We supply contract laboratories that make up standard solutions and dilutions by hand, which is slow and uneven. We want an enclosed, floor-standing liquid handling workstation with a robot arm.

1. Volume: 40 a year, at no more than 60,000 euros each to build.
2. Ware: at least 80 vials, 28 diameter x 57 mm; six sample tubes, 22 x 200; test tubes, 12 x 150; three tip boxes on the SBS footprint, 127.76 x 85.48; one flask, 105 x 220, up to 1 kg full.
3. Doses: 1 to 1,000 microlitres through disposable tips. Diluent up to 50 ml, within 1% from 10 ml upwards.
4. Space: 2,300 wide, 1,400 deep when running, and 2,400 high with the loading access open. That access must not swing into the aisle; service doors below may.
5. Loading: an opening at least 1,300 wide and 450 high, onto a work surface 800 to 1,000 above the floor.
6. The access opens by hand with 25 N at most. Under power it pushes with 100 N at most. It must not fall if one supporting element breaks.
7. Mass: 750 kg at most. It rolls into place, is levelled there, and stands at 10 degrees of tilt.
8. People lean on the front edge of the work surface: 1,000 N.
9. Air over the samples is HEPA-filtered and flows out of the open front at 0.3 m/s or more. Our extraction hose is 250 mm.
10. One litre spilt on the work surface stays there, and two litres leaking below are caught. Surfaces are wiped with 70% ethanol.
11. Opening the access stops the arm, to ISO 13849-1 PL d.
12. Supply: one 230 V, 50 Hz socket, 1,000 W at most.

The maker has a general metal and plastics workshop with machining, fabrication and coating. Its suppliers cover castings, mouldings, extrusions, glass, electronics and automation parts.

**Design reasoning**

**What the list turns into**

Three demands pull against each other: a wide, low-force opening, a deck that stays still under a moving arm, and a cell that can be wiped and holds its spills. I take the moving load as 500 N on one deck beam. Arm, gripper, track and payload come to about 29 kg, or 285 N, and the rest allows for acceleration. Forty a year pays for no moulds or dies, so shapes come from stock, sheet and simple machining.

**Reaching both ends of the deck**

The dosing nozzle stands at the left end and a clamp for uncapping at the right, with their working points 1,557 mm apart across the width. A fixed arm behind the ware, midway between them, would stand about 936 mm from the front left test tube. The gripper bridges 134 mm of that, which leaves about 802 for the arm. An affordable 3 kg arm has about 720. A longer arm would have to fold its links in the 670 mm between deck and filter. I put the 720 mm arm on a bought track with 1,200 mm of travel. A gantry would also reach, but its beam would sweep over all the ware, right in the filtered air.

The gripper closes V-shaped rubber pads on the flask's neck. At 50 N and a wet friction of 0.3, two pads hold 2 x 0.3 x 50 = 30 N against a 10 N flask.

**An opening that stays out of the aisle**

Two sideways-sliding panels would uncover only half of the 1,470 mm front, 735 mm, and 1,300 is asked. A hatch hinged at the roof would swing its 730 mm height into the aisle. A door that rises straight up needs only headroom: with 520 mm of lift its top reaches 2,152 mm. It runs on two 600 mm drawer slides, which cost far less than machined linear guides and need only steer it.

**Carrying the door**

The door is estimated at 13.6 kg, or 133 N, so it must be balanced. Constant-force springs with a 10% tolerance could add 13 N to some 20 N of friction, which breaks the 25 N limit. Counterweights don't drift. Each is a steel bar 90 x 142 mm, 7.1 kg, on a 2 mm rope that runs over a front pulley and round a rear sheave. Bars of 136 mm would match the door alone; the longer ones pull about 6 N more in all, which helps the door up where it also lifts its slides' middle rails.

Both sheaves are pinned to one 12 mm axle, so the two sides rise together. A gear motor with a spring-applied brake drives the axle. If one rope parts, 64 N is left unbalanced, plus 6 N for the slides' middle rails once the door lifts them; at the 20 mm rope radius the brake must hold 1.4 N m. Tubes guide the weights and keep a fallen one away from the bottles. Motor current is limited for 75 N at the door; upwards the weights' extra 6 N make it 81.

**Frame and deck**

The frame is welded steel tube with 4 mm walls, 40 x 40 and 40 x 80. Bolted aluminium profile would need no welding, but its slots collect liquid, and the same section would bend three times as much. The 80 mm depth earns its place in the cross beams, which span 1,118 mm. With 500 N at the track's line, one beam alone sags about 0.07 mm; a 40 mm square tube would sag about 0.43. The 4 mm wall also takes M4 threads directly. Where M6 screws carry the door gear, threaded inserts are welded in.

The deck is 8 mm aluminium plate under a bonded 1.5 mm skin of 316 stainless. Steel plate of the same thickness would add about 100 kg and use up the mass allowance. The skin takes the wiping and the spills.

Four castors would carry up to 188 kg each at the mass limit, above their 150 kg rating. Twelve stand near the lines of legs. The price is twelve feet to level.

**Spills and air**

A 6 mm kerb encloses about 2 m² of deck. A litre spreads to less than 1 mm, and the lowest opening inside the kerb, a tube well, has a 2 mm lip. The kerb is one bent bar, closed at the front by a straight bar that laps both ends by 20 mm, because a long bend won't close to a tight butt. In the cabinet, bottles, syringe and valve share a welded pan 25 mm high, which holds over 3 litres around the bottles.

A bought fan and H14 filter unit, 875 mm square, hangs through the roof. Its 1,000 m³/h is 0.278 m³/s; through 1.47 x 0.52 m that gives 0.36 m/s.

**Two ways to dose**

Small volumes use a bought cordless pipette, which the arm lifts from a charging dock, so no hose or cable trails over the ware. Its nose and tip reach 224 mm, enough for the 200 mm tubes. Diluent comes from a 10 ml syringe pump, five strokes for 50 ml. A peristaltic pump would be cheaper, but its delivery drifts as the tube wears, and 1% is asked. A small lift axis raises the nozzle 175 mm to clear the flask.

**Stopping the arm**

A coded sensor in the right jamb reads a tag on the door across 2.7 mm, within its 8 mm range. Both its channels go through the I/O board to the safeguard stop of the arm's controller, which also drives the track.

**Making forty a year**

- Tubes, weights and axle are sawn stock, drilled. Holes that must match the deck are drilled after welding.
- Covers and doors are 1.5 mm steel, laser cut, bent at an inside radius of one thickness, apart from the 25 mm rounded corners, and powder coated. The covers' screw holes are 5.2 mm for M4, so that they can be set on a welded frame.
- Racks are milled polypropylene; wells, pulleys and nozzle are turned.
- The track's holes lie up to 1,320 mm apart. Two round holes place it and six slots take up the error.
- Arm, track, grippers, pump, pipette, slides, filter unit, touch PC and safety parts are bought.

**Putting it together**

The base frame is welded, coated and put on its castors. Floor, electrics, pump and weights in their guides go in before the deck closes the top. Skin, kerb and wells follow, then the welded upper frame, bolted down at six lugs. Next come stations, track and arm, then axle, motor and pulleys. Roof, filter and control panel go on before the lift door is hung and roped. The upper side covers and the rear covers close last, so the work stays in reach.

**Check against the brief**

1. Cost: not costed, so the 60,000 euros aren't shown yet. Parts, hours and suppliers' prices must be added up before release. Stock tube, drawer slides, a standard arm and the absence of moulds serve it.
2. Ware: met, with 90 vials for the 80 asked, in 29 mm holes, six wells of 23 mm bore, 12.8 mm holes for the test tubes, three tip nests with pockets of 128.4 x 86.2 mm and two seats for the flask. Full flask and gripper weigh about 2 kg, and the arm carries 3.
3. Doses: the ranges are met by the pump and pipette ratings. The 1%, and doses near 1 microlitre from the 1,000 microlitre tips, are to be tested by weighing.
4. Space: met, about 2,056 x 1,247 mm over switch, cover and screw heads, of 2,300 x 1,400, and 2,152 high with the door up, of 2,400. The plugs at the side have the other 244 mm of width.
5. Loading: met, about 1,447 mm between the slides for the 1,300 asked, and 514 above the kerb for the 450; the deck is at 900, within 800 to 1,000.
6. Access: hand force for opening is estimated at 22 - 6 = 16 N to start and 17 - 6 = 11 after, as the weights pull about 6 N more than the door. In the upper half of its travel the door also lifts the slides' middle rails. Starting upwards again from there would take about 22 + 6 = 28 N with weights that only match the door, 3 N too many; with the extra pull it takes 28 - 6 = 22 N. The price is up to 22 + 6 = 28 N for closing, which the brief doesn't limit. The weights are sawn to suit the door as weighed. These forces are to be tested, as are the 75 N under power, 81 upwards, and the brake's hold. While the brake is released for moving by hand, a parted rope would let the door sink, so in that state the demand is missed. Each side of the door needs a catch that grips the jamb when its rope goes slack. Its grip and its spring are still to be worked out, then tested by letting go one rope with the brake released.
7. Mass is estimated at 645 kg, to be weighed. Rolling and levelling on the castors are to be tested. Tilt: even a centre of mass at the roof, 1,630 mm up, would shift 287 mm at 10 degrees, against half a foot spacing of at least 517, which leaves 230 for a centre of mass off the middle. Met on paper, to be tested.
8. Leaning: met. The front beam sees 1,000 x 613 / 4 = 153 N m, about 9 MPa, and its steel yields at 235. The plate reaches 34 mm past the beam's flat top and sees about 32 MPa if a 100 mm width carries it all; its alloy yields at about 240.
9. Air: the H14 filter and the hose's size are met; the outflow is to be tested, also at the ends of the deck, beyond the filter's 875 mm. The 0.36 m/s holds only if little leaves by the 250 mm roof collar while the door is open. 0.3 m/s takes 826 of the 1,000 m³/h, which leaves 174 for the collar, or about 1 m/s in the hose. With a hose that draws faster the demand is missed, so a damper must close the collar as the door opens. Its drive and its signal are still to be worked out. The outflow protects samples, not the user, from vapours. A guard lock must keep the door shut until the hose has drawn these off; what open vials still give off then is to be measured.
10. Spills: met on a level deck. Below, it is met for bottles, syringe and valve, since the pan holds both litres, but missed for the hoses that run outside the pan. Those need an outer hose that falls all the way into the pan. The dosing line needs a new route for it, since it dips to 830 mm under its deck gland and rises to 855 at the cross beam. Wiping the polycarbonate panes with ethanol is to be tested.
11. Stop: the sensor and the arm's controller are rated for PL d or better, but the I/O board between them has no rating; the whole chain is to be validated. Until both channels bypass the board and run straight to the controller, PL d is missed. The board switches supplies by the door's state, so its circuit must then take that state from the controller. The door isn't locked, so the arm's stopping time must be measured against a reaching hand. The guard lock must also wait until the arm stands still, and the controller's safety outputs, not the I/O board, must permit its release. Its place at the door and this circuit are still to be worked out. The panel has no emergency stop, which is a real gap. A two-channel button there must stop arm, track and door. The I/O board drives the door's motor, so how the button cuts it is still to be worked out. The model below has no catches, damper, guard lock, outer hoses, direct sensor line or emergency stop yet, and can't be released without all of them.
12. Supply: met, rated 800 W. Even at full load, the arm controller's 500 W and the 24 V supply's 350 W make 850, which leaves 150 of the 1,000 W for that supply's losses.

design.py (build123d, millimetres) builds the pieces and their assembly, and ends with product, the parts list, where each made piece names the folder of its shop programs. Its other words: bodies: what moves as one, the first standing still; joins: how the copies of a body hold; joints: a tree, each at 0 in the pose drawn; stops: copies that meet at the end of a range; couples: gears, screws, belts and cables; followers: pushed along until they touch; cables: drawn only; order: each copy with the way it comes from, and how far; show: about six seconds of the product at work; yearly: how many are made in a year; spec: the ratings, loads, sizes and flows of such a product; harnesses: wires and cables with their ends, holds and runs, cut to length. Part 1 of 4:

FILE: design.py
from math import asin, cos, degrees, radians, sin, tan

from build123d import *

# Frame members, covers and the deck have their origin on the floor, under the front left corner.

# Data sheets of the deck grommet, the door slide and the door motor
RUBBER_GROMMET_HOLE = 20  # hole in the panel
RUBBER_GROMMET_T = 1.5  # panel thickness
RUBBER_GROMMET_BORE = 15  # bore, for the cable
RUBBER_GROMMET_OD = 25  # flange diameter
RUBBER_GROMMET_F = 2  # flange thickness, each side
RUBBER_GROMMET_H = 5.5  # height over all
RUBBER_GROMMET_SKIN = 0  # skin that closes the bore at the outer face, 0 if open
BALL_BEARING_SLIDE_H = 45  # height of the slide
BALL_BEARING_SLIDE_L = 600  # length, shut
BALL_BEARING_SLIDE_DEEP = 12.7  # thickness, from cabinet to drawer
BALL_BEARING_SLIDE_T = 1.2  # steel thickness
BALL_BEARING_SLIDE_BALL = 3.5  # ball diameter
BALL_BEARING_SLIDE_MH = 37.4  # height of the middle rail
BALL_BEARING_SLIDE_DH = 29.8  # height of the drawer rail
BALL_BEARING_SLIDE_CX = [37, 293, 549]  # screw holes of the cabinet rail, back from the front end
BALL_BEARING_SLIDE_DX = [35, 300, 565]  # screw holes of the drawer rail, back from the front end
BALL_BEARING_SLIDE_HOLE = 4.5  # screw hole
PLANETARY_GEAR_MOTOR_D = 36  # gearbox diameter
PLANETARY_GEAR_MOTOR_MOTOR = 35.8  # motor diameter
PLANETARY_GEAR_MOTOR_GEAR = 39.5  # gearbox length, longer with each stage
PLANETARY_GEAR_MOTOR_CAN = 57  # motor length behind it
PLANETARY_GEAR_MOTOR_ENC = 35  # length of brake and encoder behind the motor
PLANETARY_GEAR_MOTOR_SHAFT = 8  # shaft diameter
PLANETARY_GEAR_MOTOR_FLAT = 7  # shaft thickness at the flat
PLANETARY_GEAR_MOTOR_CUT = 15  # length of the flat
PLANETARY_GEAR_MOTOR_E = 20  # shaft length from the front face
PLANETARY_GEAR_MOTOR_BOSS = 22  # centring boss diameter
PLANETARY_GEAR_MOTOR_BH = 2.5  # centring boss height
PLANETARY_GEAR_MOTOR_PCD = 28  # bolt circle
PLANETARY_GEAR_MOTOR_N = 4  # tapped holes
PLANETARY_GEAR_MOTOR_MS = 3  # thread of the holes
PLANETARY_GEAR_MOTOR_DEEP = 7  # depth of the holes

# Body
W, D, H = 2050, 1230, 1630
T = 1.5  # covers and doors, bent at an inside radius of one thickness
EDGE_BREAK = 0.3  # the cut edges of large sheets are brushed round; they are drawn square
CORNER, CORNER_R = 95, 25  # the side covers wrap this far round the front
REAR_LAP = 38  # and this far round the back
SEAM = 1
LOOSE_M4 = 5.2  # lets a cover be set on the welded frame
Z_DECK, SKIN, PLATE = 900, 1.5, 8  # stainless skin on an aluminium plate
Z_PLATE = Z_DECK - SKIN - PLATE
MULLION = 96
BAY = (W - 2 * CORNER - 2 * MULLION) / 3
BAYS = [CORNER + BAY / 2 + i * (BAY + MULLION) for i in range(3)]
MULLIONS = [x + (BAY + MULLION) / 2 for x in BAYS[:2]]

# Base frame
TUBE, BEAM, WALL, INSET = 40, 80, 4, 30  # the wall holds 1 d of M4
HALF = TUBE / 2
CASTOR_H, BOSS_H, PAIR = 60, 12, 36
CASTOR_STEM, CASTOR_PAIR, CASTOR_YS = 20, 108, (1140, 980)  # the stem stands between foot and wheel, which sweep a radius of 53
Z_FRAME = CASTOR_H + BOSS_H
Z_FLOOR, Z_BEAM = Z_FRAME + TUBE, Z_PLATE - BEAM
Z_SKIRT, Z_BAND = Z_FRAME - T, Z_BEAM - T
Y_FRONT, Y_REAR = INSET + HALF, D - T - HALF
LEGS = [INSET + HALF, *[x + s * PAIR for x in MULLIONS for s in (-1, 1)], W - INSET - HALF]
CROSS_BEAMS = [LEGS[0], W / 2 - 560, W / 2, W / 2 + 560, LEGS[-1]]
LEG_HOLES = [200, 720]
FLOOR_T = 2
Z_SHELF = Z_FLOOR + FLOOR_T
CASTORS = [Pos(x, Y_FRONT) for x in (CORNER - HALF, *[x + s * CASTOR_PAIR / 2 for x in MULLIONS for s in (-1, 1)], W - CORNER + HALF)]
CASTORS += [Pos(x, CASTOR_YS[x in LEGS[2:4]]) for x in LEGS]
SWIVELS = [110, 150, 25, 155, 10, 175] + [110] * 6

# Upper frame
Z_ROOF = H - 2 * T
Z_RAIL = Z_ROOF - TUBE
OPENING = (CORNER, 1565)
X_MID = sum(OPENING) / 2
POSTS = [OPENING[0] - HALF, OPENING[1] + HALF, W - CORNER + HALF]
REAR_POSTS = [POSTS[0], X_MID, POSTS[2]]
Y_POST, Y_HEAD = 64, 84
Y_CONSOLE = Y_POST + BEAM / 2
Z_SILL = 1030
FILTER, FILTER_H, FILTER_SINK, FILTER_Y = 875, 175, 58, 625
FILTER_CUT, FILTER_FRAME = FILTER + 5, FILTER + TUBE + 10
FILTER_RAILS = [(W - FILTER_FRAME) / 2, (W + FILTER_FRAME) / 2]
LUG = (30, 30, 4)
INSERT_D, INSERT_HOLE = 14, 14.25  # welded in flush wherever a tube takes M6
TIE_T, Y_TIE, Z_TIES = 2, 73, (1270, 1520)

# Cabinet doors
DOOR_DEEP, DOOR_GAP = 20, 3.5
DOOR_W, DOOR_H, Z_DOOR = BAY - 2 * DOOR_GAP, 734, 440
HANDS = [1, 1, -1]  # hinged left, left, right
PIVOT_X, PIVOT_Y, PIVOT_T, DOOR_SWING = 14 - DOOR_W / 2, 11, 10, 119
KNUCKLE_H, MAGNET_H, MAGNET_POST, PIVOT_SKEW = 8, 4.5, 14, 25  # the lower pivots point away from the castors
PULL_X, PULL_CUT = DOOR_W / 2 - 46, (28, 82)

# Windows
PANE_T, LAP, WINDOW_R = 4, 15, 45
RIGHT_WINDOW, RIGHT_WINDOW_AT = (840, 540), (D / 2, 1218)
LEFT_WINDOW, LEFT_WINDOW_AT = (680, 408), (D / 2, 1284)
REAR_WINDOW, REAR_WINDOWS_AT = (550, 408), [(X_MID + s * 372, 1284) for s in (-1, 1)]
LIFT_WINDOW, LIFT_WINDOWS_AT = (575, 423), [(s * 336, 382) for s in (-1, 1)]

# Lift door, drawn open
LIFT, LIFT_W, LIFT_H, LIFT_DEEP, LIFT_LIP, BUMPER_T = 520, OPENING[1] - OPENING[0] - 6, 730, 18, 60, 2  # shut, the top lip laps over the roof
Z_LIFT = Z_DECK + BUMPER_T + LIFT
SLIDE_DEEP, SLIDE_T = BALL_BEARING_SLIDE_DEEP, BALL_BEARING_SLIDE_T
Y_SLIDE, Z_SLIDE, MIDDLE_LIFT = 43, 1575, 256.2  # the top of the fixed rail; the middle rail's holes stand over the screws
STILE_T, STILE_END, STILE_FOOT, STUD_IN, EAR_H, HORN_H = 2, 6, 34, 20, 50, 80
Z_STILE = Z_LIFT + STILE_END
SENSOR_D, SENSOR_PASS, Y_SENSOR, Z_TAG = 18, 22, 80, Z_STILE + 18

# Door balance and drive
CABLE_XS = [OPENING[0] + SLIDE_DEEP + STILE_T / 2, OPENING[1] - SLIDE_DEEP - STILE_T / 2]
CABLE_D, PITCH_R, Y_CABLE, Z_PULLEY = 2, 20, 70, 1555
Y_FORK, Z_FORK, FORK_W, FORK_H, STUD_H = 73, Z_STILE + EAR_H - 8, 10, 34, 40  # the rope's swaged ends
Y_AXLE, BLOCK_H, BLOCK_HOLES, AXLE_D, AXLE_ENDS = 1110, 19, 56, 12, (60, 1625)
Z_AXLE = Z_RAIL - BLOCK_H
DRUM, PIN_OFF = (-2.5, 13.5), 25  # the rope's wrap walks 8.3 along the drum
WEIGHT_D, WEIGHT_H, WEIGHT_TAP, Y_WEIGHT, Z_WEIGHT = 90, 142, 18, Y_AXLE + PITCH_R, 135
GUIDE_D, SLEEVE_D, PIPE_WALL, GUIDE_LUG_R, GUIDE_LUG_T = 100, 20, 2, 70, 3
X_MOTOR, BRACKET_T = 1650, 3

# Roof box and vents
HOOD_W, HOOD_YS, HOOD_H, HOOD_FOOT = 1104, (130, 1120), 122, 28
FASCIA_H = 148
GRILLE_SLOT, GRILLE_PITCH = (80, 9), (88, 14)
EXHAUST_D, EXHAUST_H, EXHAUST_AT = 250, 30, (1740, 750, Z_ROOF + T)  # takes the laboratory's extraction hose
SLOT_L, SLOT_PITCH = 26, 43
HOOD_HOLE, HOOD_HOLE_AT = 40, (1070, 1695)
Y_LAMP, LAMP_HOLES = FILTER_Y - FILTER_FRAME / 2, 640

# Control panel
SCREEN, SCREEN_CUT, SCREEN_VIEW, SCREEN_AT = (295, 202), (280, 187), (240, 137), (1760, 1121)
STRIP, STRIP_AT = (280, 14), (1760, 1586)
Z_PORTS, X_COVER, X_METER, X_SERVICE, USB_XS, BUTTON_XS = 967, 1621, 1703, 1751, (1791, 1824), (1856, 1905)
COVER, COVER_HOLES, METER_CUT, SERVICE_CUT, SERVICE_HOLES, PORT_D = (74, 72, 15), 60, (39, 16), (13, 13), 24, 16
BOARD, BOARD_HOLES, STANDOFF_H = (260, 110, 1.6), (125, 100, 3, 2), 12
INLET_AT, INLET_CUT, LAN_AT = (1090, 130), (47.5, 27.5), (1020, 130)

# Deck
VIAL_RACK, VIAL_RACK_AT = (484, 410, 48), (428, 425)
VIAL_D, VIAL_H, VIAL_SINK, VIAL_GRID, VIAL_SHIFT = 28, 57, 28, (43, 45, 10, 9), 18
TUBE_RACK, TUBE_RACK_AT, TUBE_GRID = (368, 80, 80), (868, 260), (22, 36, 15, 2)
TEST_D, TEST_H, TEST_FLOOR = 12, 150, 10
DARK_RACK, DARK_RACK_AT, DARK_GRID = (200, 100, 108), (892, 470), (38, 44, 5, 2)
SMALL_TUBES = [(8.1, 20), (11.4, 29), (12.8, 35)]  # tube 0.5 hole, tube 1.5 hole and cryovial hole, each leaving 10 or more proud
PIN_DS, PIN_INSET, PIN_SLOT, PIN_DEEP, PIN_LEAD = (6, 8), 12, 4, 13, 2.5  # unlike pins key a rack, and the slot lets it grow
HAND_HOLD, VIAL_PIN_Y = (140, 16), 3.5 * VIAL_GRID[1]  # a channel under the vial rack, open at both ends
WELLS, WELL_D, WELL_SINK = [Pos(1204 + 59 * i, 120, Z_DECK) for i in range(6)], 30, 55
SAMPLE_D, SAMPLE_H = 22, 200
NS_D, NS_L = 18.8, 26  # ground joint NS 19/26
FLASK_D, NECK_D, FLASK_H, FLASK_GRIP = 105, 22, 220, 168
NEST, NEST_POCKET, NEST_FLOOR, NEST_HOLES = (140, 98, 16), (128.4, 86.2), 10, 60  # SBS nest
NESTS = [Pos(380 + 142 * i, 700, Z_DECK) for i in range(3)]
CHUTE_D, CHUTE_ZS, CHUTE_AT = 80, (745, Z_DECK + 15), (930, 360)  # for used tips
KERB, KERB_R, KERB_IN, KERB_YS = 6, 10, 35, (30, 140, 1154)  # keeps spills on the deck, clear of the covers and the console
KERB_PATH = [(OPENING[0] + 5, KERB_YS[0]), (OPENING[1] - 5, KERB_YS[0]), (OPENING[1] - 5, KERB_YS[1]), (W - KERB_IN, KERB_YS[1]),
             (W - KERB_IN, KERB_YS[2]), (KERB_IN, KERB_YS[2]), (KERB_IN, KERB_YS[1]), (OPENING[0] + 5, KERB_YS[1])]
FRONT_KERB_L, KERB_LAP = 1400, 20  # the front bar laps both ends of the bent one, which takes up their lengths
FLASK_SEAT, SEAT_D, FLASK_RING_AT = (58, 6), 78, (1560, 600, Z_DECK)
STAND_H, STAND_FLOOR, STAND_SPIGOT, DRAIN_D, DRAIN_BORE, DRAIN_L = 20, 3, 12, 8, 4, 26  # under the nozzle
Y_COLUMN, COLUMN_T, COLUMN_XS, COLUMN_ZS = 1030, 5, (CORNER, 160), (1076, 1540)
SHIELD_W, SHIELD_DEEP, SHIELD_X, LEAN = 72, 95, 233, 5.5
NOZZLE_AT, NOZZLE_D, NOZZLE_H, NOZZLE_HOLES, NOZZLE_ARM_T = (139, 930, 1050), 40, 50, 26, 6
X_NOZZLE_AXIS, NOZZLE_LIFT, SLIDER_H, SLIDER_HOLES = 188, 175, 40, (-47, -32)  # raised, the spout clears the flask on its stand
PIPETTE_AT = (252, 975, 1097)  # the end of its tip cone, parked; the arm takes it to tips, vessels and chute
NOSE, BARREL_D, PIPETTE_BODY = 145, 16, (28, 44, 130)  # nose and tip reach 224 into a bore of 10
COLLAR_D, COLLAR_H, COLLAR_GRIP, SPIGOT_D, SPIGOT_H = 38, 40, 21.5, 26, 6
Z_SOCKETS = (1160, 1230, 1347)  # behind the column: into the nozzle axis, out of it, and into the charger
CLAMP_AT, CLAMP_H, CLAMP_T = (1830, 500), 100, 6  # body clamp for uncapping

# Arm
TRACK_XS, TRACK_W, TRACK_H, CARRIAGE_H = (325, 1775), 140, 32, 42
TRACK_END = 125  # leaves 25 for a finger between carriage and end block
TRACK_FOOT, TRACK_SLOT, WASHER_T = 4, (11, 6.6), 1.6  # two round holes at its port place it, and the other six are slots
ARM_X, ARM_Y = 966, 850
PEDESTAL_H, PEDESTAL_D, PEDESTAL_WAIST, PEDESTAL_FLANGE, PEDESTAL_PCD = 58, 104, 54, 8, 86
UPPER_ARM, FOREARM, SHOULDER_TILT, ELBOW_BEND, WRIST_TURN = 350, 310, 18, 89, 34
TOOL_PCD = 50  # ISO 9409-1-50-4-M6
JAW_Z, JAW_X, JAW_HOLES, JAW_RANGE = 80, 15, (13, 24), [-7, 34]
FINGER, FINGER_T, FINGER_FOOT, PAD, PAD_V, PAD_Z = (30, 66, 20), 6, 8, (24, 7.5, 20), (18, 4.5), 54

# Cabinet contents
Y_BACKPLATE = Y_REAR - HALF - FLOOR_T
SUPPLY_AT, CONTROLLER_AT, CONTROLLER, EARTH_AT = (1750, 330), (1795, 580), (300, 200, 90), (1900, 220)
GUARD_XS, Y_GUARD, Z_GUARD, X_RISER = (1625, W - 4), 1050, 500, 1970  # the guard takes in the controller's underside, where its mains plug is
PAN, PAN_AT, BIN = (490, 364, 25), (375, 274), (230, 200, 620)
PUMP_AT, BOTTLES_AT = (580, 460), [(435, 300), (260, 300)]  # syringe and valve hang over the pan; diluent and waste stand in it
PLUGS = {  # the I/O board's connectors: x in the machine, row, nets
    "supply": (1855, -1, ["+24V_IN", "GND"]),
    "sensor": (1670, -1, ["+24V_A", "SHUT2", "GND", "SHUT1"]),  # M12 pins to IEC 60947-5-2
    "bus": (1700, -1, ["+24V_S", "A", "GND", "B"]),  # +24V_S is live only while the door is shut
    "meter": (1730, -1, ["+24V_B", "GND"]), "pc": (1760, -1, ["+24V_B", "GND", "A", "B"]), "start": (1805, -1, ["START", "GND"]), "door": (1830, -1, ["DOOR", "GND"]),
    "guard": (1885, -1, ["SHUT1", "SHUT2", "GND", "SAFE1", "SAFE2", "CHECK"]),
    "lamp": (1670, 1, ["+24V_S", "UV_N"]), "fan": (1700, 1, ["+24V_C", "GND", "SPEED"]),
    "motor": (1730, 1, ["M1", "M2", "+24V_B", "BRAKE_N", "+5V", "GND", "ENC_A", "ENC_B"]), "light": (1830, 1, ["+24V_B", "LIGHT_N"])}
FAN_HOLE, BUSH_D, MOUNT_H, GLAND_D = 9, 10, 5, 12
GROMMETS = {"bus": (1690, 87), "network": (1725, 87), "supply": (1880, 87), "guard": (1925, 87)}  # in the console, outside the kerb
GLANDS = {"clamp": Pos(1900, 640, Z_DECK), "nozzle": Pos(248, 1110, Z_DECK), "dosing line": Pos(200, 1125, Z_DECK)}

UP, DOWN, LEFT, RIGHT, FRONT, BACK = (0, 0, 1), (0, 0, -1), (-1, 0, 0), (1, 0, 0), (0, -1, 0), (0, 1, 0)
CUT = Mode.SUBTRACT


def seats(xs, ys, zs, way):
    """A grid of places whose z axes point one way."""
    return [Plane((x, y, z), z_dir=way).location for x in xs for y in ys for z in zs]


def circle_of(place, pcd, start=45):
    return [place * Rot(Z=start + 90 * i) * Pos(pcd / 2, 0) for i in range(4)]


def about(middle, span):
    return [middle - span / 2, middle + span / 2]


def on_front(x, z, y=0):
    return Pos(x, y, z) * Rot(X=90)


def on_side(y, z, x=W):
    return Plane((x, y, z), BACK, RIGHT).location


# Places
FLIP = Rot(X=180)
DOORS = [Pos(x, 0, Z_DOOR) * Rot(Y=90 - 90 * hand) for x, hand in zip(BAYS, HANDS)]
PIVOTS = [x + hand * PIVOT_X for x, hand in zip(BAYS, HANDS)]
MAGNETS = seats([LEGS[i] - hand * (HALF + MAGNET_POST / 2) for i, hand in zip((1, 3, 4), HANDS)], [T + MAGNET_H], [Z_DOOR], FRONT)
LIFT_AT = Pos(X_MID, 0, Z_LIFT)
JAMBS = [(OPENING[0], RIGHT), (OPENING[1], LEFT)]
SLIDES = [Plane((x, Y_SLIDE, Z_SLIDE), UP, way).location for x, way in JAMBS]
PULLEYS = [Plane((x, Y_CABLE + PITCH_R, Z_PULLEY), UP, way).location for x, way in JAMBS]
BUFFERS = [Plane((x, 86, Z_STILE + HORN_H + 7.5), UP, way).location for x, way in JAMBS]
STILE_STUDS = seats([OPENING[0] + SLIDE_DEEP + STUD_IN, OPENING[1] - SLIDE_DEEP - STUD_IN], [T], [Z_LIFT + LIFT_H / 2 + dz for dz in (-310, 0, 310)], BACK)
FORKS = [Pos(x, Y_FORK, Z_FORK) * Rot(Z=180 * i) for i, x in enumerate(CABLE_XS)]
FORK_PIN = on_side(0, 0, FORK_W / 2)
TAG = on_side(Y_SENSOR, Z_TAG, OPENING[1] - SLIDE_DEEP)
SENSOR = Plane((OPENING[1], Y_SENSOR, Z_TAG - LIFT), UP, LEFT).location
SENSOR_FACE = SENSOR * Pos(Z=6)
SHEAVES = [Plane((x, Y_AXLE, Z_AXLE), UP, way).location for x, way in zip(CABLE_XS, (RIGHT, LEFT))]
BLOCK_XS = POSTS[:2] + FILTER_RAILS[:1]
BLOCKS = [on_side(Y_AXLE, Z_AXLE, x) for x in BLOCK_XS]
GRUB = on_front(0, 11.5, -AXLE_D / 2 - 5)
WEIGHTS = [Pos(x, Y_WEIGHT, Z_WEIGHT) for x in CABLE_XS]
ROPE_PORTS = seats(CABLE_XS, [Y_WEIGHT], [Z_DECK], UP)
GUIDE_LUGS = [Pos(x, Y_WEIGHT, Z_SHELF + GUIDE_LUG_T) for x in CABLE_XS]
GUIDE_LUGS += [Pos(x, Y_WEIGHT, Z_BEAM - GUIDE_LUG_T) * Rot(Z=degrees(asin((beam - x) / GUIDE_LUG_R))) * Rot(Y=180) for x, beam in zip(CABLE_XS, CROSS_BEAMS[::3])]
MOTOR = on_side(Y_AXLE, Z_AXLE, X_MOTOR) * FLIP
BOARD_AT = Plane((1780, T + STANDOFF_H, 1400), LEFT, BACK).location
STANDOFFS = [BOARD_AT * hole for hole in GridLocations(*BOARD_HOLES)]
VIAL_PINS, TUBE_PINS, DARK_PINS = ([(x, y) for x in about(0, size[0] - 2 * PIN_INSET)] for size, y in ((VIAL_RACK, VIAL_PIN_Y), (TUBE_RACK, 0), (DARK_RACK, 0)))
RACK_PINS = [[Pos(*at, Z_DECK) * Pos(*pins[i]) for at, pins in ((VIAL_RACK_AT, VIAL_PINS), (TUBE_RACK_AT, TUBE_PINS), (DARK_RACK_AT, DARK_PINS))] for i in (0, 1)]
VIAL_HOLES = [Pos(VIAL_SHIFT, 0) * hole for hole in GridLocations(*VIAL_GRID)]
SIDE_HOLES = [Pos(18 - VIAL_RACK[0] / 2, VIAL_GRID[1] * i) for i in (-4, -3, -2, 2, 3, 4)]
TEST_TUBES = [Pos(*VIAL_RACK_AT, Z_DECK + TEST_FLOOR) * hole for hole in SIDE_HOLES[:3]]
TEST_TUBES += [Pos(*TUBE_RACK_AT, Z_DECK + TEST_FLOOR) * hole for hole in list(GridLocations(*TUBE_GRID))[-6::2]]
SHIELD = Pos(SHIELD_X, Y_COLUMN, COLUMN_ZS[0] + 4) * Rot(Y=LEAN)
NOZZLE_AXIS = Pos(X_NOZZLE_AXIS, Y_COLUMN, NOZZLE_AT[2] + NOZZLE_ARM_T)
STAND = Pos(*NOZZLE_AT[:2], Z_DECK)
COLLAR = Pos(*PIPETTE_AT) * Pos(Z=NOSE)
COLLAR_GROOVE, COLLAR_GRUB = about(COLLAR_GRIP, PAD[2] + 0.6), on_side(0, COLLAR_H - 4, BARREL_D / 2 + 5)
SOCKETS = [on_front(x, z, Y_COLUMN) for x, z in zip((X_NOZZLE_AXIS, X_NOZZLE_AXIS, PIPETTE_AT[0]), Z_SOCKETS)]
CARRIAGE = Pos(ARM_X, ARM_Y, Z_DECK)
PEDESTAL = CARRIAGE * Pos(Z=CARRIAGE_H)
ARM_BASE = PEDESTAL * Pos(Z=PEDESTAL_H)
TURRET = ARM_BASE * Pos(Z=24)
SHOULDER = TURRET * Pos(Z=76) * Rot(Y=-SHOULDER_TILT)
ELBOW = SHOULDER * Pos(Z=UPPER_ARM) * Rot(Y=-ELBOW_BEND)
WRIST = ELBOW * Pos(Z=FOREARM) * Rot(Y=SHOULDER_TILT + ELBOW_BEND)
HAND_OFFSET = Pos(-56, 58, -80)
HAND = WRIST * HAND_OFFSET * Rot(Z=WRIST_TURN)
TOOL_OFFSET = on_front(0, -34, -50)
TOOL = HAND * TOOL_OFFSET
GRIPPERS = [TOOL, Plane((*CLAMP_AT, Z_DECK + CLAMP_H), FRONT, LEFT).location]
JAWS = [place * Rot(Z=turn) * Pos(JAW_X, 0, JAW_Z) for place in GRIPPERS for turn in (0, 180)]
FLASK = Pos((TOOL * Pos(Z=JAW_Z + PAD_Z)).position) * Pos(Z=-FLASK_GRIP)
EARTHS = [on_front(*EARTH_AT, Y_BACKPLATE), Plane((W - T - 1, INLET_AT[0], 250), BACK, LEFT).location, on_front(LEGS[-1], 150, Y_REAR - HALF - 1)]
HOSE_BUSH = on_front(NOZZLE_AT[0], 1260, Y_COLUMN)
BOTTLES = [Pos(*at, Z_SHELF + T) for at in BOTTLES_AT]
TIE_MOUNTS = [  # cable, what the mount sticks on, place
    *[(cable, f"Cross beam-{i + 1}", Plane((CROSS_BEAMS[i] + side[0] * HALF, y, Z_BEAM + z), BACK, side).location) for cable, i, side, z, ys in (
        ("supply", 4, LEFT, 18, (400, 850)), ("guard", 4, LEFT, 45, (300, 800)), ("network", 3, RIGHT, 30, (350, 800)),
        ("nozzle", 1, LEFT, 18, (700, 1000)), ("dosing line", 1, LEFT, 45, (650, 950))) for y in ys],
    *[("bus", f"Leg-{i + 1}", Plane((LEGS[i], Y_FRONT + HALF, 780), LEFT, BACK).location) for i in (4, 2)],
    *[(cable, "Roof rail-2", Plane((POSTS[1], y, Z_RAIL), BACK, DOWN).location) for cable, y in (("lamp", 200), ("fan", 330))],
    *[("motor", "Roof rail-3", Plane((POSTS[2], y, Z_RAIL), BACK, DOWN).location) for y in (400, 900)],
    *[(cable, "Backplate-1", Plane((X_RISER, Y_BACKPLATE, z), UP, FRONT).location) for cable, z in (("mains", 270), ("supply", 465))]]

# Screws: the standard, and where the heads seat
# Those in the deck, and of arm, grippers, door drive and pivots, are set with sealing threadlocker, which the joins leave out
SIDE_YS = [150, 590, 1030]
SCREWS = {
    "Floor screw": ("ISO7380 M4x10", seats([LEGS[i] for i in (0, 1, 4, 5)], [120, 1070], [Z_SHELF], UP)),
    "Backplate screw": ("ISO7380 M4x10", seats(LEGS[4:], [Y_BACKPLATE], LEG_HOLES, FRONT)),
    "Supply screw": ("ISO7380 M4x6", seats(about(SUPPLY_AT[0], 150), [Y_REAR - HALF], about(SUPPLY_AT[1], 50), BACK)),
    "Controller screw": ("ISO7380 M4x10", seats(about(CONTROLLER_AT[0], 260), [Y_REAR - HALF], about(CONTROLLER_AT[1], 160), BACK)),
    "Pump screw": ("ISO7380 M4x6", seats(about(PUMP_AT[0], 85), about(PUMP_AT[1] + 70, 100), [Z_SHELF + 2], UP)),
    "Deck screw": ("ISO10642 M4x16", seats(CROSS_BEAMS, [110, 630, 1140], [Z_DECK - SKIN], UP)),
    "Lug screw": ("ISO4762 M6x12", seats(POSTS, [Y_CONSOLE + 18], [Z_DECK + LUG[2]], UP) + seats(REAR_POSTS, [Y_REAR - HALF - 18], [Z_DECK + LUG[2]], UP)),
    "Track screw": ("ISO4762 M6x14", seats([390, 830, 1270, 1710], about(ARM_Y, TRACK_W - 16), [Z_DECK + TRACK_FOOT + WASHER_T], UP)),
    "Pedestal screw": ("ISO4017 M5x16", circle_of(PEDESTAL * Pos(Z=PEDESTAL_FLANGE), PEDESTAL_PCD)),
    "Arm screw": ("ISO4017 M5x16", circle_of(ARM_BASE * Pos(Z=-PEDESTAL_FLANGE) * FLIP, PEDESTAL_PCD, 0)),
    "Gripper screw": ("ISO4762 M6x16", [seat for place in GRIPPERS for seat in circle_of(place * Pos(Z=10), TOOL_PCD)]),
    "Finger screw": ("ISO4762 M4x16", [jaw * Pos(x, 0, FINGER_FOOT) for jaw in JAWS for x in JAW_HOLES]),
    "Clamp screw": ("ISO4762 M6x14", seats([CLAMP_AT[0] + 40], about(CLAMP_AT[1], 50), [Z_DECK + CLAMP_T], UP)),
    "Nest screw": ("ISO10642 M5x20", [nest * Pos(0, y, NEST_FLOOR) for nest in NESTS for y in about(0, NEST_HOLES)]),
    "Column screw": ("ISO7380 M5x12", seats([118, 148], [Y_COLUMN + 28], [Z_DECK + COLUMN_T], UP)),
    "Sill screw": ("ISO7380 M4x10", seats([CORNER + COLUMN_T], [Y_COLUMN + 28], [Z_SILL], RIGHT)),
    "Guard screw": ("ISO7380 M4x6", seats([1680, 1930], [Y_GUARD - 11], [Z_SHELF + T], UP) + seats([GUARD_XS[0] - 11], [Y_BACKPLATE - T], [330, 410], FRONT)),
    "Guide screw": ("ISO7380 M4x10", [lug * Pos(Y=-GUIDE_LUG_R) for lug in GUIDE_LUGS]),
    "Fork screw": ("ISO7380 M5x10", [fork * FORK_PIN for fork in FORKS]),
    "Charger screw": ("ISO7380 M4x12", seats([PIPETTE_AT[0]], [Y_COLUMN + COLUMN_T], about(Z_SOCKETS[2], 80), BACK)),
    "Axis screw": ("ISO7380 M4x12", seats([X_NOZZLE_AXIS], [Y_COLUMN + COLUMN_T], [1100, 1290], BACK)),
    "Slider screw": ("ISO4762 M4x16", [NOZZLE_AXIS * Pos(Y=y, Z=-NOZZLE_ARM_T) * FLIP for y in SLIDER_HOLES]),
    "Nozzle screw": ("ISO4762 M4x16", seats(about(NOZZLE_AT[0], NOZZLE_HOLES), [NOZZLE_AT[1]], [NOZZLE_AT[2] + NOZZLE_ARM_T], UP)),
    "Bearing screw": ("ISO4762 M6x16", seats(BLOCK_XS, about(Y_AXLE, BLOCK_HOLES), [Z_RAIL - 6], DOWN)),
    "Motor screw": ("ISO4762 M3x8", circle_of(MOTOR * Pos(Z=BRACKET_T), PLANETARY_GEAR_MOTOR_PCD)),
    "Bracket screw": ("ISO7380 M4x10", seats([X_MOTOR + 20, X_MOTOR + 45], [Y_REAR - HALF - BRACKET_T], [Z_RAIL + HALF], FRONT)),
    "Slide screw": ("wafer M4x6", [slide * Pos(-s, 0, SLIDE_T) for slide in SLIDES for s in BALL_BEARING_SLIDE_CX]),
    "Stile screw": ("wafer M4x6", [slide * Pos(LIFT - s, 0, SLIDE_DEEP - SLIDE_T) * FLIP for slide in SLIDES for s in BALL_BEARING_SLIDE_DX[:2]]),
    "Lamp screw": ("ISO7380 M4x10", seats(about(W / 2, LAMP_HOLES), [Y_LAMP], [Z_RAIL - 2], DOWN)),
    "Filter screw": ("ISO7380 M4x12", seats(FILTER_RAILS, about(FILTER_Y, 700), [Z_ROOF + T + 4], UP)),
    "Hood screw": ("ISO7380 M4x10", seats(FILTER_RAILS, [HOOD_YS[0] - 14, HOOD_YS[1] + 14], [H], UP)),
    "Fascia screw": ("ISO7380 M4x10", seats([X_MID - 600, X_MID, X_MID + 600], [Y_HEAD], [H], UP)),
    "Panel screw": ("ISO7380 M4x10", seats([1650, 1930], [Y_HEAD], [H], UP) + seats([1650, 1930], [Y_FRONT], [Z_DECK + T], UP)),
    "Board screw": ("ISO7045 M3x6", [place * Pos(Z=BOARD[2]) for place in STANDOFFS]),
    "Cover screw": ("ISO7045 M3x16", seats(about(X_COVER, COVER_HOLES), [3 - COVER[2]], [Z_PORTS], FRONT)),
    "Socket screw": ("ISO7045 M3x6", seats(about(X_SERVICE, SERVICE_HOLES), [0], [Z_PORTS], FRONT)),
    "Console screw": ("ISO7380 M4x10", seats(POSTS[1:], [Y_CONSOLE + T], [1000, 1500], BACK)),
    "Band screw": ("ISO7380 M4x10", seats([x for bay in BAYS for x in about(bay, 400)], [Y_FRONT], [Z_BAND], DOWN)),
    "Skirt screw": ("ISO7380 M4x10", seats([LEGS[0], LEGS[-1]], SIDE_YS, [Z_SKIRT, Z_BAND - T], DOWN)),
    "Side screw": ("ISO7380 M4x10", seats([POSTS[0], POSTS[2]], SIDE_YS, [H], UP) + seats([17, W - 17], SIDE_YS, [Z_DECK + T], UP)),
    "Rear panel screw": ("ISO7380 M4x10", seats([LEGS[i] for i in (0, 1, 4, 5)], [D], LEG_HOLES, BACK)),
    "Rear band screw": ("ISO7380 M4x10", seats(CROSS_BEAMS, [D], [Z_BEAM + BEAM / 2], BACK)),
    "Rear wall screw": ("ISO7380 M4x10", seats(REAR_POSTS, [D], [950, 1260, 1560], BACK)),
}
AT = {name.removesuffix(" screw"): places for name, (_, places) in SCREWS.items()}
SHEET_NUTS = [seat * Pos(Z=-grip) * FLIP for places, grip in (
    (AT["Pump"], 2 + FLOOR_T), (AT["Guard"], T + FLOOR_T), (AT["Stile"], SLIDE_T + STILE_T), (AT["Guide"][:2], GUIDE_LUG_T + FLOOR_T)) for seat in places]
TRACK_WASHERS = [seat * Pos(Z=-WASHER_T) for seat in AT["Track"]]
INSERTS = PULLEYS + BUFFERS + seats(POSTS + FILTER_RAILS, about(Y_AXLE, BLOCK_HOLES), [Z_RAIL], DOWN)


# Features that many pieces share


def block(xs, ys, zs, mode=Mode.ADD):
    with Locations((sum(xs) / 2, sum(ys) / 2, sum(zs) / 2)):
        Box(*[abs(b - a) for a, b in (xs, ys, zs)], mode=mode)


def slab(size, z0, z1, r=0, at=Pos(), mode=Mode.ADD):
    with BuildSketch(Plane(at).offset(z0)) as outline:
        RectangleRounded(*size[:2], r) if r else Rectangle(*size[:2])
    extrude(outline.sketch, z1 - z0, mode=mode)


def rod(d, z0, z1, at=Pos(), mode=Mode.ADD):
    with Locations(at * Pos(Z=(z0 + z1) / 2)):
        Cylinder(d / 2, z1 - z0, mode=mode)


def drill(places, d, depth=18):
    with Locations(*places):
        Cylinder(d / 2, depth, align=(Align.CENTER, Align.CENTER, Align.MAX), mode=CUT)


def hexagon(flats, z0, z1, mode=Mode.ADD):
    with BuildSketch(Plane.XY.offset(z0)) as outline:
        RegularPolygon(flats / 2, 6, major_radius=False)
    extrude(outline.sketch, z1 - z0, mode=mode)


def turned(profile, mode=Mode.ADD):
    """Revolves corners (r, z); (r, z, rm, zm) ends an arc through (rm, zm)."""
    with BuildSketch(Plane.XZ) as section:
        with BuildLine():
            for a, b in zip(profile, profile[1:] + profile[:1]):
                ThreePointArc(a[:2], b[2:], b[:2]) if len(b) == 4 else Line(a[:2], b)
        make_face()
    revolve(section.sketch, Axis.Z, mode=mode)


def flange(middle, length, wall, leg, depth, t=T):
    """Folds an edge square, with a relief at each end. wall and leg are the outward normals that meet at middle."""
    plane = Plane(middle, -Vector(wall), Vector(wall).cross(Vector(leg)))
    slab((t, 2 * t), -length / 2 - 2 * t, length / 2 + 2 * t, at=plane.location * Pos(t / 2, t), mode=CUT)
    with BuildSketch(plane) as section:
        with BuildLine():
            CenterArc((2 * t, 2 * t), 2 * t, 180, 90)
            Polyline((2 * t, 0), (depth, 0), (depth, t), (2 * t, t))
            CenterArc((2 * t, 2 * t), t, 180, 90)
            Line((0, 2 * t), (t, 2 * t))
        make_face()
    extrude(section.sketch, length / 2, both=True)


def tray(xs, zs, depths, t=T):
    """A sheet on y = 0 whose edges are folded back; depths: left, right, bottom, top."""
    block(xs, (0, t), zs)
    x, z, wide, high = sum(xs) / 2, sum(zs) / 2, xs[1] - xs[0] - 4 * t, zs[1] - zs[0] - 4 * t
    edges = [((xs[0], 0, z), high, LEFT), ((xs[1], 0, z), high, RIGHT), ((x, 0, zs[0]), wide, DOWN), ((x, 0, zs[1]), wide, UP)]
    for (middle, length, leg), depth in zip(edges, depths):
        flange(middle, length, FRONT, leg, depth, t)


def vents(place, count, pitch, width):
    """Five staggered rows of slots, the middle one longest."""
    with BuildSketch(Plane(place)) as slots:
        for row in range(-2, 3):
            with Locations((0, row * pitch)), GridLocations(SLOT_PITCH, 0, count - abs(row), 1):
                SlotOverall(SLOT_L, width)
    extrude(slots.sketch, T, both=True, mode=CUT)


def grille(place, columns, rows):
    with BuildSketch(Plane(place)) as slots:
        with GridLocations(*GRILLE_PITCH, columns, rows):
            SlotOverall(*GRILLE_SLOT)
    extrude(slots.sketch, -T, mode=CUT)


def pipe(d, z0, z1):
    with BuildPart() as tube:
        rod(d, z0, z1)
        rod(d - 2 * PIPE_WALL, z0, z1, mode=CUT)
    return tube.part


def member(start, way, length, size, *holes):
    """A length of rectangular tube; holes are (places, diameter)."""
    place = Plane(start, BACK if way == RIGHT else RIGHT, way).location
    with BuildPart() as tube:
        slab(size, 0, length, 1.5 * WALL, place)
        slab([side - 2 * WALL for side in size], 0, length, WALL / 2, place, CUT)
        for places, d in holes:
            drill(places, d)
    return tube.part


# Base frame
SQUARE, DEEP = (TUBE, TUBE), (TUBE, BEAM)
LONG, ACROSS = W - 2 * INSET, Y_REAR - Y_FRONT - TUBE
STEMS = [castor * Pos(Z=Z_FRAME) * FLIP for castor in CASTORS]


def make_front_rail():
    return member((INSET, Y_FRONT, Z_FRAME + HALF), RIGHT, LONG, SQUARE, (STEMS, 13))


def make_rear_rail():
    return member((INSET, Y_REAR, Z_FRAME + HALF), RIGHT, LONG, SQUARE)


def make_cross_rail():
    stems = seats(LEGS[:1], CASTOR_YS, [Z_FRAME], DOWN)
    return member((LEGS[0], Y_FRONT + HALF, Z_FRAME + HALF), BACK, ACROSS, SQUARE, (stems, 13), (AT["Floor"] + AT["Skirt"], 4))


def make_leg():
    holes = AT["Rear panel"] + seats(LEGS[:1], [Y_BACKPLATE], LEG_HOLES, FRONT)
    return member((LEGS[0], Y_REAR, Z_FLOOR), UP, Z_BEAM - Z_FLOOR, SQUARE, (holes, 4))


def make_front_beam():
    return member((INSET, Y_FRONT, Z_BEAM + BEAM / 2), RIGHT, LONG, DEEP, (AT["Band"], 4))


def make_rear_beam():
    return member((INSET, Y_REAR, Z_BEAM + BEAM / 2), RIGHT, LONG, DEEP, (AT["Rear band"], 4))


def make_cross_beam():  # drilled after welding, from the deck plate
    guides = seats(LEGS[:1], [seat.position.Y for seat in AT["Guide"][2:]], [Z_BEAM], DOWN)
    return member((LEGS[0], Y_FRONT + HALF, Z_BEAM + BEAM / 2), BACK, ACROSS, DEEP, (AT["Deck"] + AT["Skirt"] + guides, 4))


def make_castor_boss():
    with BuildPart() as boss:
        rod(30, 0, BOSS_H)
        Hole(6)  # M12
    return boss.part


def make_magnet_post():
    with BuildPart() as post:
        slab((MAGNET_POST, MAGNET_POST), -55, 0)
        drill([Pos()], 3, 8)  # M3
    return post.part


def make_lower_pivot(reach=INSET + 30):
    with BuildPart() as plate:
        block((-10, 10), (-7, reach - PIVOT_Y), (0, PIVOT_T))
        Hole(2.5)  # M5
    return plate.part


def make_upper_pivot():
    return make_lower_pivot(INSET)


def make_mullion():
    high = Z_BAND - SEAM - Z_SKIRT
    with BuildPart() as mullion:
        block(about(0, MULLION), (0, T), (0, high))
        for x, leg in zip(about(0, MULLION), (LEFT, RIGHT)):
            flange((x, 0, high / 2), high, FRONT, leg, INSET)
    return mullion.part


def make_floor():
    with BuildPart() as floor:
        block((INSET, W - INSET), (Y_FRONT + HALF + 6, Y_REAR - HALF - 6), (Z_FLOOR, Z_SHELF))
        block((W - INSET, GUARD_XS[1]), (Y_GUARD - 10, Y_REAR - HALF - 6), (Z_FLOOR, Z_SHELF))  # closes the mains compartment under the inlet
        drill(AT["Floor"], LOOSE_M4)
        drill(SHEET_NUTS, 5.4)
    return floor.part


def make_backplate():
    ys, top = (Y_BACKPLATE, Y_REAR - HALF), LEG_HOLES[1] + 20
    with BuildPart() as plate:
        block((LEGS[4] - HALF, GUARD_XS[1]), ys, (Z_SHELF, top))
        block((LEGS[5] - 60, LEGS[5] + 15), ys, (Z_SHELF + 15, Z_SHELF + 60), CUT)  # the frame's earth stud
        flange((CONTROLLER_AT[0], ys[1], top), CONTROLLER[0] + 16, BACK, UP, CONTROLLER[2] + 40, FLOOR_T)  # drip hood
        drill(AT["Backplate"], LOOSE_M4)
        drill(AT["Supply"] + AT["Controller"], 4.5)
        drill(SHEET_NUTS, 5.4)
        drill(EARTHS, 5)
    return plate.part


def make_mains_guard():
    x, z, wide, high, deep = sum(GUARD_XS) / 2, (Z_SHELF + Z_GUARD) / 2, GUARD_XS[1] - GUARD_XS[0], Z_GUARD - Z_SHELF, Y_BACKPLATE - Y_GUARD
    with BuildPart() as guard:
        block(GUARD_XS, (Y_GUARD, Y_GUARD + T), (Z_SHELF, Z_GUARD))
        flange((GUARD_XS[0], Y_GUARD, z), high - 4 * T, FRONT, LEFT, deep)
        flange((GUARD_XS[0] + T, Y_BACKPLATE, z), high - 4 * T, RIGHT, BACK, 21)
        flange((x + T, Y_GUARD, Z_GUARD), wide - 2 * T, FRONT, UP, deep - 2)
        flange((x, Y_GUARD + T, Z_SHELF), wide - 100, BACK, DOWN, 21)
        block(about(CONTROLLER_AT[0], CONTROLLER[0] + 3), (Y_BACKPLATE - CONTROLLER[2] - 1.5, Y_BACKPLATE), (Z_GUARD - T, Z_GUARD), CUT)
        block(about(X_RISER, 10), (Y_BACKPLATE - 16, Y_BACKPLATE), (Z_GUARD - T, Z_GUARD), CUT)  # only the 24 V cable passes
        vents(on_front(1750, 340, Y_GUARD), 5, 18, 6)
        drill(AT["Guard"], LOOSE_M4)
    return guard.part


def make_drip_pan():
    with BuildPart() as pan:
        slab(PAN, 0, T)
        for x, leg in zip(about(0, PAN[0]), (LEFT, RIGHT)):
            flange((x, 0, 0), PAN[1], DOWN, leg, PAN[2])
    return pan.part


def make_pan_end():
    with BuildPart() as end:
        block(about(0, PAN[0]), about(0, T), (0, PAN[2]))
    return end.part


# Upper frame
TOP_LONG, TOP_ACROSS, POST_H = POSTS[2] - POSTS[0] + TUBE, Y_REAR - HALF - Y_CONSOLE, Z_RAIL - Z_DECK


def front_post(x, *holes):
    return member((x, Y_POST, Z_DECK), UP, POST_H, DEEP, *holes)


def make_left_jamb():
    return front_post(POSTS[0], (AT["Slide"], 4), (INSERTS, INSERT_HOLE))


def make_right_jamb():
    return front_post(POSTS[1], (AT["Slide"] + AT["Console"], 4), (INSERTS, INSERT_HOLE), ([SENSOR], SENSOR_D), ([SENSOR * Pos(Z=-TUBE) * FLIP], SENSOR_PASS))


def make_corner_post():
    return front_post(POSTS[2], (AT["Console"], 4))


def make_rear_post():
    return member((POSTS[0], Y_REAR, Z_DECK), UP, POST_H, SQUARE, (AT["Rear wall"], 4))


def make_header():
    return member((POSTS[0] - HALF, Y_HEAD, Z_RAIL + HALF), RIGHT, TOP_LONG, SQUARE, (AT["Fascia"] + AT["Panel"], 4))


def make_rear_header():
    return member((POSTS[0] - HALF, Y_REAR, Z_RAIL + HALF), RIGHT, TOP_LONG, SQUARE, (AT["Bracket"], 4))


def make_roof_rail():
    return member((POSTS[0], Y_CONSOLE, Z_RAIL + HALF), BACK, TOP_ACROSS, SQUARE, (AT["Side"], 4), (INSERTS, INSERT_HOLE))


def make_filter_rail():
    return member((FILTER_RAILS[0], Y_CONSOLE, Z_RAIL + HALF), BACK, TOP_ACROSS, SQUARE, (AT["Filter"] + AT["Hood"], 4), (INSERTS, INSERT_HOLE))


def make_filter_bar():
    lamp = seats(about(W / 2, LAMP_HOLES), [0], [Z_RAIL], DOWN)
    return member((FILTER_RAILS[0] + HALF, 0, Z_RAIL + HALF), RIGHT, FILTER_FRAME - TUBE, SQUARE, (lamp, 4))


def make_tube_insert():
    with BuildPart() as insert:
        rod(INSERT_D, -12, 0)
        Hole(3)  # M6
    return insert.part


def make_side_sill():
    return member((POSTS[0], Y_CONSOLE, Z_SILL), BACK, TOP_ACROSS, SQUARE, (AT["Sill"], 4))


def make_short_sill(ends=REAR_POSTS[:2]):
    vent = seats([ends[0] + 60], [Y_REAR], [Z_SILL - HALF], DOWN)
    return member((ends[0] + HALF, Y_REAR, Z_SILL), RIGHT, ends[1] - ends[0] - TUBE, SQUARE, (vent, 3.5))


def make_long_sill():
    return make_short_sill(REAR_POSTS[1:])


def make_lug():  # drilled after welding, to the deck's pattern
    with BuildPart() as lug:
        slab(LUG, -LUG[2], 0, at=Pos(Y=LUG[1] / 2 - 18))
        Hole(3.3)
    return lug.part


def make_tie_bar():
    with BuildPart() as bar:
        block((POSTS[1] + HALF, POSTS[2] - HALF), (-TIE_T, 0), (-10, 10))
        drill(seats([side for x in sorted({plug[0] for plug in PLUGS.values()}) for side in about(x, 10)], [0], [0], BACK), 5)
    return bar.part


# Deck
DECK_M4 = AT["Panel"] + AT["Side"]
DECK_M5 = AT["Nest"] + AT["Column"]
DECK_M6 = AT["Lug"] + AT["Track"] + AT["Clamp"]
TRACK_PORT = (1690, ARM_Y)
KERB_ENDS = about(X_MID, FRONT_KERB_L - 2 * KERB_LAP)


def deck_layer(z0, z1, play, lips, port):
    """play: round screws and pins; lips: room for the grommets and welds of the skin; port: under the track."""
    with BuildPart() as layer:
        slab((W - 4, D - 4), z0, z1, CORNER_R - 2, Pos(W / 2, D / 2))
        drill([Pos(*CHUTE_AT, Z_DECK)], CHUTE_D + 0.2 + lips)
        drill(ROPE_PORTS, SLEEVE_D + 0.2 + lips)
        drill(WELLS + [STAND], WELL_D + 0.7)
        drill([Pos(*at, Z_DECK) for at in GROMMETS.values()], RUBBER_GROMMET_HOLE + lips)
        drill(GLANDS.values(), GLAND_D + play)
        drill([Pos(*TRACK_PORT, Z_DECK)], port)
        drill(DECK_M4, 4 + play)
        drill(DECK_M5, 5 + play, 20)
        drill(DECK_M6, 6 + play)
        for places, d in zip(RACK_PINS, PIN_DS):
            drill(places, d - 0.02 + play)
    return layer.part


def make_deck_plate():
    with BuildPart() as plate:
        add(deck_layer(Z_PLATE, Z_DECK - SKIN, 0, 8, 50))
        with Locations(*AT["Deck"]):
            CounterSinkHole(2.25, 4.5, PLATE, 90)
    return plate.part


def make_deck_skin():
    return deck_layer(Z_DECK - SKIN, Z_DECK, 1, 0, 65)  # its port is the seat of an O-ring 60 x 2, squeezed by a quarter


def make_front_kerb():
    with BuildPart() as bar:
        block(about(X_MID, FRONT_KERB_L), about(KERB_YS[0] - KERB, KERB), (0, KERB))
    return bar.part


def make_kerb():
    with BuildPart() as kerb:
        with BuildSketch(mode=Mode.PRIVATE) as middle:
            Polygon(*KERB_PATH, align=None)
            fillet(middle.vertices(), KERB_R)
        with BuildSketch():
            offset(middle.sketch, KERB / 2, mode=Mode.ADD)
            offset(middle.sketch, -KERB / 2, mode=CUT)
        extrude(amount=KERB)
        block(KERB_ENDS, about(KERB_YS[0], KERB), (0, KERB), CUT)
    return kerb.part


def make_tip_chute():
    return pipe(CHUTE_D, *CHUTE_ZS)


def make_rope_sleeve():  # stands above any spill, and passes the rope's stud
    return pipe(SLEEVE_D, -SKIN - PLATE, 20)


# Covers
MIDDLE = Plane.YZ.offset(W / 2)


def side_wall(z0, z1):
    """The left wall with its two round corners."""
    with BuildSketch(Plane.XY.offset(z0)) as plan:
        with Locations((W / 2, D / 2)):
            RectangleRounded(W, D, CORNER_R)
            RectangleRounded(W - 2 * T, D - 2 * T, CORNER_R - T, mode=CUT)
        Polygon((0, 0), (CORNER, 0), (CORNER, D / 2), (REAR_LAP, D / 2), (REAR_LAP, D), (0, D), align=None, mode=Mode.INTERSECT)
    extrude(plan.sketch, z1 - z0)


def side_flange(z, leg, depth):
    flange((0, SIDE_YS[1], z), SIDE_YS[2] - SIDE_YS[0] + 80, LEFT, leg, depth)


def make_left_skirt():
    with BuildPart() as cover:
        side_wall(Z_SKIRT, Z_BAND)
        flange((CORNER, 0, (Z_SKIRT + Z_BAND) / 2), Z_BAND - Z_SKIRT, FRONT, RIGHT, DOOR_DEEP)
        side_flange(Z_SKIRT, DOWN, 62)
        side_flange(Z_BAND, UP, 62)
        drill(AT["Skirt"], LOOSE_M4)
    return cover.part


def make_right_skirt():
    with BuildPart() as cover:
        add(make_left_skirt().mirror(MIDDLE))
        vents(on_side(D / 2, 186), 19, 36, 8)
        slab(INLET_CUT, -T, 0, 1, on_side(*INLET_AT), CUT)
        drill([on_side(*LAN_AT)], 22)
    return cover.part


def make_left_band():
    with BuildPart() as band:
        side_wall(Z_BAND, Z_DECK)
        side_flange(Z_BAND, DOWN, 62)
        drill(AT["Skirt"], LOOSE_M4)
    return band.part


def make_right_band():
    return make_left_band().mirror(MIDDLE)

def make_front_band():
    length = W - 2 * CORNER - SEAM
    with BuildPart() as band:
        block(about(W / 2, length), (0, T), (Z_BAND, Z_DECK))
        flange((W / 2, 0, Z_BAND), length, FRONT, DOWN, 62)
        for x in MULLIONS:
            block(about(x, 2 * PAIR + TUBE + 12), (INSET - 5, 62), (Z_BAND, Z_BEAM), CUT)
        drill(AT["Band"], LOOSE_M4)
        drill(seats(PIVOTS, [PIVOT_Y], [Z_BAND], DOWN), 7)
    return band.part


def upper_side():
    with BuildPart() as cover:
        side_wall(Z_DECK, H)
        flange((CORNER, 0, (Z_DECK + H) / 2), H - Z_DECK - 4 * T, FRONT, RIGHT, DOOR_DEEP)
        side_flange(Z_DECK, DOWN, 28)
        side_flange(H, UP, 88)
        drill(AT["Side"], LOOSE_M4)
    return cover.part


def make_left_side():
    with BuildPart() as cover:
        add(upper_side())
        slab(LEFT_WINDOW, 0, T, WINDOW_R, on_side(*LEFT_WINDOW_AT, 0), CUT)
    return cover.part


def make_right_side():
    with BuildPart() as cover:
        add(upper_side().mirror(MIDDLE))
        slab(RIGHT_WINDOW, -T, 0, WINDOW_R, on_side(*RIGHT_WINDOW_AT), CUT)
    return cover.part


def rear_sheet(z0, z1, screws, windows=()):
    with BuildPart() as sheet:
        block((REAR_LAP + SEAM, W - REAR_LAP - SEAM), (D - T, D), (z0, z1))
        drill(screws, LOOSE_M4)
        for at in windows:
            slab(REAR_WINDOW, 0, T, WINDOW_R, on_front(*at, D), CUT)
    return sheet.part


def make_rear_panel():
    return rear_sheet(Z_SKIRT, Z_BAND - SEAM, AT["Rear panel"])


def make_rear_band():
    return rear_sheet(Z_BAND, Z_DECK - SEAM, AT["Rear band"])


def make_rear_wall():
    return rear_sheet(Z_DECK, H, AT["Rear wall"], REAR_WINDOWS_AT)


def pane(window):
    with BuildPart() as sheet:
        slab([side + 2 * LAP for side in window], 0, PANE_T, WINDOW_R + LAP)
    return sheet.part


def make_left_pane():
    return pane(LEFT_WINDOW)


def make_right_pane():
    return pane(RIGHT_WINDOW)


def make_rear_pane():
    return pane(REAR_WINDOW)


def make_lift_pane():
    return pane(LIFT_WINDOW)


def make_control_panel():
    xs = (OPENING[1], W - CORNER - SEAM)
    with BuildPart() as panel:
        tray(xs, (Z_DECK, H), (DOOR_DEEP, DOOR_DEEP, 62, 96))
        block((xs[0], xs[0] + TUBE + 5), (DOOR_DEEP, 62), (Z_DECK, Z_DECK + T), CUT)  # clears the jamb
        for size, at in ((SCREEN_CUT, SCREEN_AT), (STRIP, STRIP_AT), (METER_CUT, (X_METER, Z_PORTS)), (SERVICE_CUT, (X_SERVICE, Z_PORTS)), ((40, 40), (X_COVER, Z_PORTS))):
            slab(size, -T, 0, 1, on_front(*at), CUT)
        drill(seats(USB_XS + BUTTON_XS, [0], [Z_PORTS], FRONT), PORT_D + 0.2)
        drill(AT["Panel"], LOOSE_M4)
        drill(AT["Cover"], 4.2)  # clinch nuts
        drill(AT["Socket"], 3.4)
    return panel.part


def make_service_cover():
    with BuildPart() as cover:
        slab(COVER, 0, COVER[2], 3)
        with Locations((0, 0, COVER[2])), GridLocations(COVER_HOLES, 0, 2, 1):
            CounterBoreHole(1.7, 3.25, 3)
    return cover.part


def make_console_back():
    with BuildPart() as back:
        block((POSTS[1] - 15, POSTS[2] + 15), (Y_CONSOLE, Y_CONSOLE + T), (Z_DECK + 12, Z_RAIL - 25))
        drill(AT["Console"], LOOSE_M4)
    return back.part


ROOF_GROMMET = Pos(1530, 460, Z_ROOF + T)
